We need a magnetic shape cube: a hand puzzle that starts as a plain cube, opens, and folds through itself into other solid figures. Magnets hold it in the figures. It is for children from about eight years and for adults who like something to turn over at a desk. They want to find new figures without instructions, and to fold back to the cube without anything coming off.

It must stay in one piece throughout. Printed artwork should cover the outside, and more artwork should appear as the cube opens. A figure that has been set should stay when it is put down or lightly touched, yet a child's fingers must be able to open it.

The puzzle lives indoors, in bags and on floors. It will be dropped, squeezed and pulled. Loose magnets are dangerous if swallowed, so none may ever come free. It sells in the middle of the toy market: cost matters, but it must not feel flimsy. Processes and suppliers are open.

| Target | Limit |
|---|---|
| Yearly volume | 300,000 |
| Closed size | cube of 50 to 70 mm edge |
| Mass | at most 140 g |
| Figures that hold by themselves | the cube and at least one other |
| Push that a set figure withstands | 3 N |
| Thumb press on an outer face | 100 N, no crack or lasting dent |
| Pull between any two parts | 90 N |
| Drop on a hard floor | 1.2 m |
| Magnet safety | EN 71-1 and ASTM F963; none free after the abuse tests |
| Storage | up to 50 °C |

## Design

## What the brief pulls against

The magnets must hold a figure against 3 N, yet fit in 140 g and stay sealed in after a drop. At 128 g, a 1.2 m fall brings 0.128 × 9.81 × 1.2 = 1.5 J. The other loads are a 100 N thumb on a thin face and a 90 N pull on whatever joins the parts.

## How to cut up a cube

The parts form a closed ring, so there are no loose ends. Closing a ring costs six freedoms.

| Division | Freedoms, in general | Hinge length | Verdict |
|---|---|---|---|
| Six pyramids, one per face | 6 − 6 = 0 | a full edge | may not move at all |
| Eight small cubes | 8 − 6 = 2 | 35 mm, even in a 70 mm cube | boxy figures, short hinges |
| Twelve tetrahedra | 12 − 6 = 6 | a full edge | chosen |

One diagonal splits each face into two triangles, and each triangle runs to the cube's centre. All twelve blocks are alike in shape. Their short outer sides are hinges; the long side is an open seam where thumbs get in.

I choose a 60 mm edge. The plastic and films weigh about 93 g and grow with the square of the edge, while the magnets stay at 35 g. A 65 mm cube would weigh 93 × (65/60)² + 35 = 144 g, over the limit. A smaller cube shortens the magnets' lever.

## A hinge with no room for a pin

Each block is a 45° wedge at its hinge, so a free pair swings 360 − 2 × 45 = 270°. Inner walls meet at one end and outer faces at the other. The axis must therefore lie on the cube's edge. A 1.5 mm pin in a knuckle with 1 mm walls is 3.5 mm across and would stand 1.75 mm out of both faces.

So the skin is the hinge. A printed cloth film covers two facing inner walls, and a tape runs round the outside of the edge. When blocks are pulled apart in the cube, the tape is in shear while the film tends to peel; with the outer faces together, they swap. Either alone would peel at one end of the travel.

Each film leaf bonds about 1,085 mm² and each tape leaf 570 mm². In the cube the tape takes a 90 N pull almost alone: 90 / 570 = 0.16 MPa of shear. Film and tape both cross the fold square over 53 mm, with no pointed end for a tear to start at.

Shells stand 0.4 mm apart at a closed hinge. Two film leaves take 0.2 mm, which leaves 0.2 mm free.

## Where the magnets sit

Each block has a magnet behind each inner wall: 8 × 3 mm discs at the two hinge walls and a 6 × 3 mm disc at the seam. Poles alternate round the ring, so all twelve hinges and six seams of the cube attract.

When the six hinges round the waist open to 180°, the other six open to 30° and shut again. That gives a star, held by those six shut hinges alone. Their discs therefore get the closer gap: 2.4 mm face to face, against 3.0 mm at a seam. They sit 27 mm from the hinge line. I estimate 5.4 N a pair, still to be tested, or 5.4 × 27 = 146 N mm a hinge.

The star should then fold at about 1.7 N, also an estimate, which is short of 3 N. Discs of 10 × 3 mm would give roughly 1.7 × (10/8)² = 2.7 N, still short. They would add 24 × 0.64 = 15 g and bring the cube to 143 g, over the mass limit. I keep the 8 mm discs for now and report the miss. Before release, the twelve discs that hold the star must give 3 / 1.7 = 1.8 times the torque, so they alone must grow, by at least 0.8 × 12 × 1.13 = 11 g, and move toward the hinge to clear the seam wall. That takes left- and right-hand shells, marked because the jig can't tell them apart.

## Shutting the magnets in for good

Each block is a hollow shell closed by a lid. Ultrasonic welding joins them all round; a snapped lid could spring open in a drop. No magnet relies on glue:

- Hinge discs lie in wells in the shell. A fin on the lid stands 0.2 mm behind them.
- The seam disc is pressed between two jaws on the lid, 5.9 mm apart. The seam wall, the fin and a rib in the shell enclose it.

The fin also stiffens the lid against the thumb. The lid is 1.5 mm thick: at 1.3 mm I estimate 39 MPa at a wing's run-out, where ABS yields near 42 MPa, and a cracked lid could let a child get at the magnets. The extra 0.2 mm brings this down to about 39 × (1.3 / 1.5)² = 29 MPa and adds 12 × 0.26 = 3 g. The fin's wings slope down and run out beside the weld ledge, because a step in the open panel would concentrate the stress. The load passes through the ledge and the top of the seam wall into the shell. In the cube the neighbouring walls back it, once the 0.2 mm free between their films has closed.

## Pieces and processes

Shells and lids are each needed 3.6 million times a year. Eight cavities make that in 450,000 shots, so hardened moulds without slides pay.

| Piece | Per cube | Material | Process and what it asks |
|---|---|---|---|
| Shell | 12 | ABS | Injection moulded; 1.2 mm walls, 1.0 mm under the hinge discs; wells slope so that the core draws; the seam wall is square to the rim, so the part is tipped in the mould for draft |
| Lid | 12 | ABS | Injection moulded; ribs 0.95 mm at the top; gate in a dimple under tape and film |
| Wall film | 12 | PET, woven, printed | Cut flat on a steel-rule die, folded as applied |
| Outer hinge tape | 12 | PET, woven ripstop, black | The same |
| Face film, seam film | 12 each | PET, printed | Cut on a steel-rule die; rounded corners, set back from block edges |

ABS on both sides of the weld melts together, and it takes acrylic adhesive better than polypropylene does.

Bought parts are the nickel-plated NdFeB N52 discs: 24 of 8 × 3 mm and 12 of 6 × 3 mm. They go in after moulding, because the melt's heat would weaken them.

## Building the ring

1. Press a seam disc into each lid and lay two discs in each shell. Magnets in the nests throw out a reversed disc.
2. Weld the lid and stick on the seam film.
3. Stick one leaf of a wall film to the block and fold the other back over a 0.2 mm blade.
4. Press the blocks into a cube-shaped jig, each onto the last one's film. A block of the wrong polarity springs out. The twelfth closes the ring.
5. Tape the edges of the closed cube, which sets the tapes' length, then apply the face films over tapes and lids.

## Check against the brief

| Target | Verdict |
|---|---|
| 300,000 a year | Met on moulding: 450,000 shots for each moulded piece, about 1,500 h at 12 s. Not shown for assembly: 3.6 million welds and 14.4 million films and tapes a year still need cycle times and a count of stations |
| 50 to 70 mm | Met: 60 mm over the face films |
| 140 g | Met as drawn: about 128 g (plastic and films 93, magnets 35), though 8 g over my own 120 g budget. To be weighed again with larger discs: about 128 + 11 = 139 g, from which a 58 mm edge would save 93 − 93 × (58/60)² = 6 g |
| Cube and one other figure | To be tested: the layout gives the cube, the star, and a winged figure held by six hinges and two seams, but their hold rests on the estimated pull |
| 3 N push | Missed: about 1.7 N on the star, estimated. Whether a child's fingers can open each set figure isn't known either: that force has to be measured with the larger discs, which raise it |
| 100 N thumb | To be tested: I estimate 29 MPa at a wing's run-out, and ABS yields near 42 MPa |
| 90 N pull | To be tested: shear is low, but peel at the fold decides. Fold life is open too: the hinges must be folded repeatedly through their whole travel, then pulled again |
| 1.2 m drop | To be tested |
| Magnet safety | To be tested: every disc is enclosed behind a weld |
| 50 °C | To be tested: N52 starts to lose pull for good near 60 °C, which a parked car can exceed |
| Middle price | Not costed |

The model doesn't have the larger discs yet: it still has 8 mm discs in their first places and one shell shape for all twelve blocks. The new discs' size, place and wells have to be worked out together, from a measured pull.

There are three more weak spots, and I accept them:

- Figures that leave hinges free, or close only on outer faces, stay limp.
- The fin's 1.2 mm root on a 1.5 mm lid may leave a faint sink under the film.
- The two polarities look alike once welded, so only the nests and the jig catch a mix-up.

design.py (build123d, millimetres) builds the pieces and their assembly, and ends with product, the parts list, where each made piece names the folder of its shop programs. Its other words: bodies: what moves as one, the first standing still; joins: how the copies of a body hold; joints: a tree, each at 0 in the pose drawn; stops: copies that meet at the end of a range; loops: pins that close a linkage; order: each copy with the way it comes from, and how far; show: about six seconds of the product at work; slings: cloth or cord fast to two bodies; yearly: how many are made in a year; spec: the ratings, loads, sizes and flows of such a product.

FILE: design.py
"""Magnetic shape-shifting cube: twelve hollow tetrahedra, hinged into a ring by the printed films that cover their inner walls."""
from math import atan, cos, degrees, hypot, pi, radians, sin, sqrt, tan

from build123d import *


EDGE = 60
HALF = EDGE / 2
SLANT = EDGE / sqrt(2)  # half a seam; also from a hinge to the cube's centre

# Printed films and the outer hinge tape; each thickness includes the acrylic adhesive
FILM = 0.1
TAPE = 0.08
SKIN = TAPE + FILM
EDGE_MARGIN = 1.0  # dark rim beside a cube's edge
SEAM_MARGIN = 0.7  # dark rim beside a seam
WALL_MARGIN = 1.2  # round the films on the inner walls
WELD_MARGIN = 2.5  # keeps the seam film on the shell, clear of the lid's weld
FILM_CORNER_R = 0.8
FILM_TIP_R, SEAM_TIP_R = 3, 6
HINGE_L = 53  # of a fold
TAPE_W, TAPE_PLAY = 15, 0.5  # each leaf from the cube's edge, and the room beside it
SET_BACK = 0.2  # of an inner wall from the plane between two blocks
INNER_FOLD = (180, SET_BACK - FILM)  # angle and inside radius, between two inner walls
OUTER_FOLD = (90, SET_BACK)  # round the cube's edge, stuck taut on the inner fold
FOLD_Y = (SKIN + OUTER_FOLD[1]) * sqrt(2)  # from the cube's edge to the centre of both folds

# Shell and lid
WALL, LID_T = 1.2, 1.5
EDGE_R = 0.25
INSIDE_R = 0.5
TIP_R, TIP_Y, TIP_DRAFT = 39.8, 1.1, 5  # the cone that blunts a block's three outer tips
APEX_Z = 28  # flat for the gate
LEDGE_Z = SKIN + LID_T
REBATE, LEDGE_W = 3.2, 1.3  # from a cube's edge, and the ledge inside it
LID_PLAY = 0.2
LID_SEAM = 0.45  # the lid's long edge, from the seam
LID_R = 0.8
DRAFT = 4  # rebate, lid and wells
RIDGE_IN, RIDGE_W, RIDGE_H = 0.5, 0.35, 0.3  # energy director: from the lid's edge, foot, height
RIB, RIB_DRAFT = 0.95, 0.5  # at the top
LUG_X, LUG_L, LUG_H = 20, 8, 1.5
DIMPLE_AT, DIMPLE_R, DIMPLE_H = (8, 20), 1.5, 0.4  # sinks the lid's gate under tape and film

# Magnets and what shuts them in
MAGNET_D, SEAM_MAGNET_D, MAGNET_T, MAGNET_CHAMFER = 8, 6, 3, 0.15
MAGNET_DENSITY = 0.0075  # g/mm3
MAGNET_PLAY = 0.2
SEAT_D, SEAT_H = MAGNET_D + MAGNET_PLAY, 1.8  # well for a stock 8 mm disc magnet
COLLAR = (1.2, 1.0)  # round the well, at its foot and top
POCKET = 0.2  # brings the hinge magnets closer, for they alone hold the star
POCKET_SLOPE = 48  # lets the core draw from a wall at 45 degrees
HINGE_MAGNET = 27  # up an inner wall from its hinge
FIN_L, FIN_H, FIN_ROOT_R = 18, 14.5, 0.3
TAIL_END, TAIL_H, TAIL_R = 5, 2.4, 15  # a wing's run-out: its tip from a cube's edge, its height and its blend
JAW_W, JAW_H, JAW_LEAD = 2, 5, 0.3  # for a stock 6 mm disc magnet
JAW_GRIP = 0.05  # each jaw is drawn so far into the disc
STOP_H = 2  # off the seam wall

# A block's own frame: origin in the middle of a cube face, x along the seam, z toward the cube's centre.
# Each wall's plane has its y toward the apex and its z into the block.
SEAM_WALL = Plane((0, 0, 0), x_dir=(-1, 0, 0), z_dir=(0, 1, 0))
HINGE_WALLS = [Plane((s * SLANT / 2, SLANT / 2, 0), x_dir=(1, -s, 0), z_dir=(-s, -1, -sqrt(2))) for s in (1, -1)]
HINGE_SEATS = [wall.location * Pos(0, HINGE_MAGNET, SET_BACK + WALL - POCKET) for wall in HINGE_WALLS]
# The seam magnet stands on the lid: it pulls through the seam wall and, edge on, through the outer face.
SEAM_SEAT = SEAM_WALL.location * Pos(0, LEDGE_Z + SEAM_MAGNET_D / 2, SET_BACK + WALL + MAGNET_PLAY / 2)
ON_FLOOR = (Align.CENTER, Align.CENTER, Align.MIN)


def triangle(half_base, height, from_base, from_sides, corner_r, tip_r):
    """Corners (x, y, radius) of an isosceles triangle on the x axis, with its sides drawn in."""
    tip = height - from_sides * hypot(half_base, height) / half_base
    x = (tip - from_base) * half_base / height
    return [(-x, from_base, corner_r), (x, from_base, corner_r), (0, tip, tip_r)]


def leaf(height, fold_at, from_sides, width=None):
    """Corners of one leaf of a hinge, from its fold; the ends cross the fold square, with no corner for a tear to start at."""
    tip = height - from_sides * hypot(HALF, height) / HALF - fold_at
    x = HINGE_L / 2
    shoulder = tip - x * height / HALF
    top = width - fold_at if width else tip
    ends = [(side * (tip - top) * HALF / height, top, FILM_TIP_R) for side in ((1, -1) if width else (0,))]
    return [(x, 0, 0), (x, shoulder, FILM_TIP_R), *ends, (-x, shoulder, FILM_TIP_R), (-x, 0, 0)]


FACE_FILM = triangle(SLANT, SLANT, SEAM_MARGIN, EDGE_MARGIN, FILM_CORNER_R, FILM_CORNER_R)
SEAM_FILM = triangle(SLANT, HALF, WELD_MARGIN, WALL_MARGIN, FILM_CORNER_R, SEAM_TIP_R)
WALL_LEAF = leaf(SLANT, FOLD_Y, WALL_MARGIN)  # a whole inner wall
TAPE_LEAF = leaf(HALF, FOLD_Y / sqrt(2), SEAM_MARGIN, TAPE_W)  # mitred, to clear the next tape and the seam


def rounded(corners):
    with BuildSketch() as outline:
        Polygon(*[(x, y) for x, y, _ in corners], align=None)
        for x, y, radius in corners:
            if radius:
                fillet(outline.vertices().sort_by_distance((x, y, 0))[0], radius)
    return outline.sketch


def lid_outline(from_seam, from_edges, radius=LID_R):
    return rounded(triangle(SLANT, SLANT, from_seam, from_edges, radius, radius))


def tetrahedron(inset, radius):
    """A block with its three inner walls drawn in and its edges rounded."""
    with BuildPart() as block:
        with Locations((0, 0, SKIN)):
            Box(2 * SLANT, 2 * SLANT, HALF, align=ON_FLOOR)
        for wall in (SEAM_WALL, *HINGE_WALLS):
            split(bisect_by=wall.offset(inset))
        fillet(block.edges(), radius)
    return block.part


def shell_outside():
    with BuildPart() as outside:
        add(tetrahedron(SET_BACK, EDGE_R))
        split(bisect_by=Plane.XY.offset(APEX_Z), keep=Keep.BOTTOM)
        with Locations((0, TIP_Y, 0)):
            Cone(TIP_R, TIP_R - HALF * tan(radians(TIP_DRAFT)), HALF, align=ON_FLOOR, rotation=(0, 0, -90), mode=Mode.INTERSECT)
    return outside.part


def collar():
    """Boss round a hinge magnet; it leans toward the lid, as the core draws."""
    with BuildPart() as boss:
        for z, thickness in zip((0, SEAT_H), COLLAR):
            with BuildSketch(Plane.XY.offset(z)):
                with Locations((0, -z)):
                    SlotCenterToCenter(RIB, SEAT_D + 2 * thickness, rotation=90)
        loft()
    return boss.part


def pocket():
    """Well for a magnet in a sloping wall; the only way out of it is toward the lid."""
    with BuildPart() as seat:
        for z in (0, SEAT_H):
            ramp = z * tan(radians(POCKET_SLOPE))
            with BuildSketch(Plane.XY.offset(z)):
                with Locations((0, -ramp / 2)):
                    SlotCenterToCenter(ramp + MAGNET_PLAY / 2, SEAT_D + 2 * z * tan(radians(DRAFT)), rotation=90)
        loft()
    return seat.part


def make_shell():
    stop_z = LEDGE_Z + SEAM_MAGNET_D + MAGNET_PLAY
    spread = RIB / 2 + (HALF - stop_z) * tan(radians(RIB_DRAFT))
    with BuildPart() as hollow:
        add(tetrahedron(SET_BACK + WALL, INSIDE_R))
        with BuildSketch(Plane.XY.offset(LEDGE_Z)):  # leaves the ledge that the lid is welded to
            add(lid_outline(-WALL, REBATE + LEDGE_W))
        extrude(amount=HALF, taper=DRAFT, mode=Mode.INTERSECT)
        with Locations(*HINGE_SEATS):  # the two discs repel each other onto the floors of their wells
            add(collar(), mode=Mode.SUBTRACT)
            add(pocket())
        with BuildSketch(SEAM_WALL.offset(SET_BACK + WALL)):  # rib that shuts the seam magnet in the lid's jaws
            Polygon((-RIB / 2, stop_z), (RIB / 2, stop_z), (spread, HALF), (-spread, HALF), align=None)
        extrude(amount=STOP_H, mode=Mode.SUBTRACT)
    with BuildPart() as shell:
        add(shell_outside())
        add(hollow.part, mode=Mode.SUBTRACT)
        with BuildSketch(Plane.XY.offset(SKIN)):  # the lid's rebate, open at the seam
            add(lid_outline(-WALL, REBATE))
        extrude(amount=LID_T, taper=DRAFT, mode=Mode.SUBTRACT)
    return shell.part


def fins():
    """One rib in three runs: the middle backs the seam magnet, and each wing shuts a hinge magnet in its well."""
    half_root = RIB / 2 + FIN_H * tan(radians(RIB_DRAFT))
    back = SET_BACK + WALL + MAGNET_T + MAGNET_PLAY + half_root
    reach = back + FIN_L / sqrt(2)
    top = HALF - (SET_BACK + WALL - POCKET + MAGNET_T + MAGNET_PLAY) * sqrt(2)  # where both wings' slopes would meet
    knee = LEDGE_Z + TAIL_H
    with BuildPart() as rib:
        with BuildSketch(Plane.XY.offset(LEDGE_Z)):
            with BuildLine():
                FilletPolyline((-reach, reach), (-back, back), (back, back), (reach, reach), radius=2 * RIB)
                offset(amount=half_root)
            make_face()
        extrude(amount=FIN_H, taper=RIB_DRAFT)
        # Each wing slopes past its magnet and runs out beside the ledge, with no step for a crack to start at
        with BuildSketch(*[Plane.XZ.rotated((0, 0, turn)) for turn in (45, 135)]):
            add(rounded([(0, top, 0), (top - knee, knee, TAIL_R), (HALF - TAIL_END, LEDGE_Z, 0), (HALF, LEDGE_Z, 0), (HALF, top, 0)]))
        extrude(amount=RIB, both=True, mode=Mode.SUBTRACT)
    return rib.part


def make_lid():
    inside = Plane.XY.offset(LEDGE_Z)
    behind_wall = SET_BACK + WALL + LID_PLAY
    with BuildPart() as lid:
        with BuildSketch(Plane.XY.offset(SKIN)):
            add(lid_outline(LID_SEAM, REBATE + LID_PLAY))
        extrude(amount=LID_T, taper=DRAFT)
        with BuildSketch(Plane.XY.offset(SKIN)):  # panel that guides the two tapes and carries the face film level with them
            add(lid_outline(SEAM_MARGIN, TAPE_W + TAPE_PLAY))
        extrude(amount=-TAPE, taper=DRAFT)
        with BuildSketch(Plane.YZ):  # energy director as moulded, 0.3 into the ledge that it melts into
            with Locations((LID_SEAM + RIDGE_IN, LEDGE_Z)):
                Polygon((-RIDGE_W / 2, 0), (RIDGE_W / 2, 0), (0, RIDGE_H), align=None)
        sweep(path=inside * lid_outline(LID_SEAM + RIDGE_IN, REBATE + LID_PLAY + RIDGE_IN, LID_R - RIDGE_IN).wire())
        with BuildSketch(inside):  # lugs that locate the lid behind the seam wall
            with Locations((-LUG_X, behind_wall + RIB / 2), (LUG_X, behind_wall + RIB / 2)):
                Rectangle(LUG_L, RIB)
        extrude(amount=LUG_H)
        with BuildSketch(SEAM_WALL.offset(behind_wall)):  # jaws that grip the seam magnet, with a lead-in
            with Locations((SEAM_MAGNET_D / 2 - JAW_GRIP, LEDGE_Z)):
                root = RIB + JAW_H * tan(radians(RIB_DRAFT))
                Polygon((0, 0), (root, 0), (RIB, JAW_H), (JAW_LEAD, JAW_H), (0, JAW_H - 2 * JAW_LEAD), align=None)
            mirror(about=Plane.YZ)
        extrude(amount=JAW_W)
        add(fins())  # they also stiffen the lid against a thumb's press
        floor = lid.faces().filter_by(inside).sort_by(SortBy.AREA)[-1]
        fillet(floor.inner_wires().sort_by(SortBy.LENGTH)[-1].edges(), FIN_ROOT_R)
        for z, mode in ((LEDGE_Z, Mode.ADD), (SKIN, Mode.SUBTRACT)):  # gate dimple, with the wall kept even
            with Locations((*DIMPLE_AT, z)):
                Cone(DIMPLE_R, DIMPLE_R / 2, DIMPLE_H, align=ON_FLOOR, mode=mode)
    return lid.part


def disc(diameter):
    """A magnet; its north pole is the face on z = 0."""
    with BuildPart() as magnet:
        Cylinder(diameter / 2, MAGNET_T, align=ON_FLOOR)
        chamfer(magnet.edges().filter_by(GeomType.CIRCLE), MAGNET_CHAMFER)
    return magnet.part


def make_magnet():
    return disc(MAGNET_D)


def make_seam_magnet():
    return disc(SEAM_MAGNET_D)


def film(corners):
    with BuildPart() as sticker:
        extrude(rounded(corners), FILM)
    return sticker.part


def make_face_film():
    return film(FACE_FILM)


def make_seam_film():
    return film(SEAM_FILM)


def leaf_plane(fold, radius):
    """Where the leaf lies that is stuck on first."""
    return Plane((0, 0, 0), x_dir=(-1, 0, 0), z_dir=(0, -cos(radians(fold / 2)), -sin(radians(fold / 2)))).offset(radius)


def folded(corners, thickness, fold, radius):
    """Two leaves as stuck on: folded about the x axis, with their tips toward +y."""
    plane = leaf_plane(fold, radius)
    with BuildPart() as sticker:
        extrude(plane * rounded(corners), thickness)
        root = sticker.faces().sort_by(Axis(plane.origin, plane.y_dir))[0]
        mirror(about=Plane.XY)
        revolve(root, Axis(Vector(), plane.x_dir), fold)
    return sticker.part


def make_wall_film():
    """A printed rhombus of coated polyester cloth, which creases without cracking: it covers two facing walls and is their hinge."""
    return folded(WALL_LEAF, FILM, *INNER_FOLD)


def make_outer_hinge_tape():
    """A strip of woven ripstop polyester: it backs the hinge, so that it neither peels nor tears, and takes the edge's wear."""
    return folded(TAPE_LEAF, TAPE, *OUTER_FOLD)


# The ring: the cube face that each block lies on. Two neighbours are hinged on the edge between their faces.
# Odd hinges zigzag round the cube's waist; even (polar) hinges run to the two corners where three seams meet.
UP, RIGHT, BACK = Vector(0, 0, 1), Vector(1, 0, 0), Vector(0, 1, 0)
DOWN, LEFT, FRONT = -UP, -RIGHT, -BACK
FACES = [RIGHT, UP, BACK, RIGHT, DOWN, BACK, LEFT, DOWN, FRONT, LEFT, UP, FRONT]
COUNT = len(FACES)
CENTRE = Vector(0, 0, HALF)

blocks, hinges, magnets, seam_magnets = [], [], [], []
for i, face in enumerate(FACES):
    before, after = FACES[i - 1], FACES[(i + 1) % COUNT]
    block = Plane(CENTRE + face * HALF, x_dir=face.cross(before + after), z_dir=-face)
    blocks.append(block)
    hinges.append(Plane(CENTRE + (face + after) * HALF, x_dir=after.cross(face), z_dir=after - face))
    # Odd blocks (A) show three north poles, even blocks (B) three south poles, so every hinge and seam of the cube attracts.
    pole = Pos(0, 0, MAGNET_T) * Rot(180, 0, 0) if i % 2 else Pos()
    magnets += [block.location * seat * pole for seat in HINGE_SEATS]
    seam_magnets.append(block.location * SEAM_SEAT * pole)

if __name__ == "__main__":
    shell, lid, magnet, seam_magnet = make_shell(), make_lid(), make_magnet(), make_seam_magnet()
    face_film, wall_film, seam_film = make_face_film(), make_wall_film(), make_seam_film()
    outer_tape = make_outer_hinge_tape()
    assembly = Compound(children=[
        *[block.location * shell for block in blocks],  # Shell
        *[block.location * lid for block in blocks],  # Lid
        *[place * magnet for place in magnets],  # Magnet
        *[place * seam_magnet for place in seam_magnets],  # Seam magnet
        *[block.location * face_film for block in blocks],  # Face film
        *[hinge.location * Pos(0, FOLD_Y, 0) * wall_film for hinge in hinges],  # Wall film
        *[block.location * SEAM_WALL.offset(SET_BACK - FILM).location * seam_film for block in blocks],  # Seam film
        *[hinge.location * Pos(0, FOLD_Y, 0) * outer_tape for hinge in hinges],  # Outer hinge tape
    ])

bodies, joins, joints, slings, stops = {}, [], [], [], []
ring_steps, tape_steps, film_steps = [], [], []
for n, (block, hinge, out) in enumerate(zip(blocks, hinges, FACES), 1):
    m = n % COUNT + 1
    shell, lid, seam_magnet, face_film, seam_film, wall_film, tape = (
        f"{name}-{n}" for name in ("Shell", "Lid", "Seam magnet", "Face film", "Seam film", "Wall film", "Outer hinge tape"))
    hinge_magnets = [f"Magnet-{2 * n - 1}", f"Magnet-{2 * n}"]
    # Wall film and tape are stuck to both blocks; the film is listed with the first, the tape as a sling with neither
    bodies[f"block {n}"] = [shell, lid, *hinge_magnets, seam_magnet, face_film, seam_film, wall_film]
    joins += [[lid, shell, "weld"], [seam_magnet, lid, "press"], [seam_film, shell, "glue"], [face_film, lid, "glue"]]
    joins += [[wall_film, f"Shell-{k}", "glue"] for k in (n, m)]
    joins += [[tape, f"{name}-{k}", "glue"] for name in ("Shell", "Lid", "Face film") for k in (n, m)]
    # Film and tape crease about a line that rolls up to 0.3 inside the cube's edge; here the axis is the edge
    # The hinges swing freely; a figure is held where the magnets of facing blocks meet, which no join can say
    joints.append({"name": f"hinge {n}", "type": "hinge", "on": f"block {n}", "moves": f"block {m}", "at": hinge.origin,
                   "axis": hinge.x_dir, "range": [0, 270], "flexes": wall_film, "limp": True, "lifted": True})
    slings.append([tape, f"block {n}", f"block {m}"])
    if n < COUNT:
        stops += [{"joint": f"hinge {n}", "at": 0, "between": [wall_film, f"Shell-{m}"]},
                  {"joint": f"hinge {n}", "at": 270, "between": [face_film, f"Face film-{m}"]}]
    # The A and B nests have a magnet behind each seat: it throws out a reversed disc, and holds a right one for the ultrasonic weld.
    # The wall film is stuck on flat and folded back over a blade that fills the fold and so sets the hinge's length.
    # The blocks then go into a cube-shaped jig, each onto the last one's film; a block of the wrong kind springs out.
    ring_steps += [
        {"group": f"lid {n}", "steps": [{"put": [lid]}, {"put": [seam_magnet], "from": -out, "travel": 20}]},
        {"group": f"block {n}", "steps": [
            {"put": [shell]},
            {"put": hinge_magnets, "from": out, "travel": HALF},
            {"put": [f"@lid {n}"], "from": out, "travel": 20},
            {"put": [seam_film], "from": -block.y_dir, "travel": 10},
            {"put": [wall_film], "from": hinge.z_dir, "travel": 10}]},
        {"put": [f"@block {n}"], "from": out, "travel": EDGE}]
    tape_steps.append({"put": [tape], "from": out, "travel": 10})  # the closed cube gauges its length
    film_steps.append({"put": [face_film], "from": out, "travel": 10})
last = joints.pop()
slings.append([last["flexes"], last["on"], last["moves"]])


def bought_magnet(diameter):
    return {"bought": f"disc magnet {diameter}x{MAGNET_T}, NdFeB N52, nickel-plated, north face marked", "material": "NdFeB",
            "finish": "chrome", "grams": round(pi * diameter ** 2 / 4 * MAGNET_T * MAGNET_DENSITY, 2)}


def figure(angles, seconds):
    return {"move": {f"hinge {n}": angles[(n - 1) % len(angles)] for n in range(1, COUNT)}, "seconds": seconds, "steady": True}


def polar(waist):
    """How far the polar hinges open when all six waist hinges open alike."""
    return round(2 * degrees(atan(sqrt(1 + 2 * sin(radians(waist))))) - 90, 3)


to_star = [figure((waist, polar(waist)), 0.04) for waist in range(0, 181, 4)]
STAR = (180, 0)  # held by its six shut hinges
WINGS = (180, 180, 180, 0, 0, 0)  # held by six shut hinges and two seams
PURPLE = "#7a2bc4 plastic"
FOLDED_ON = {"flexible": True, "set": True}

product = {
    "name": "Magnetic shape-shifting cube puzzle toy",
    "yearly": 300000,
    "pieces": {
        "Shell": {"folder": "shell", "material": "ABS", "finish": "black plastic"},
        "Lid": {"folder": "lid", "material": "ABS", "finish": "black plastic"},
        "Magnet": bought_magnet(MAGNET_D),
        "Seam magnet": bought_magnet(SEAM_MAGNET_D),
        "Face film": {"folder": "face_film", "material": "PET", "finish": PURPLE},
        "Wall film": {"folder": "wall_film", "material": "PET", "finish": PURPLE, **FOLDED_ON},  # woven
        "Seam film": {"folder": "seam_film", "material": "PET", "finish": PURPLE},
        "Outer hinge tape": {"folder": "outer_hinge_tape", "material": "PET", "finish": "black plastic", **FOLDED_ON},  # woven
    },
    "bodies": bodies,
    "joins": joins,
    "joints": joints,
    "stops": stops,
    "loops": [{"between": [last["on"], last["moves"]], "at": last["at"], "axis": last["axis"]}],
    "slings": slings,
    "order": ring_steps + tape_steps + film_steps,
    "show": [*to_star, figure(STAR, 0.3), figure(WINGS, 0.9), figure(WINGS, 0.3), figure(STAR, 0.9), *to_star[::-1]],
    "spec": {"size": [EDGE, EDGE, EDGE], "grams": 120, "use": "toy", "drop_mm": 1200,
             "loads": [{"on": "Lid-2", "newtons": 100, "way": DOWN}]},  # a thumb's full press on the top face
}
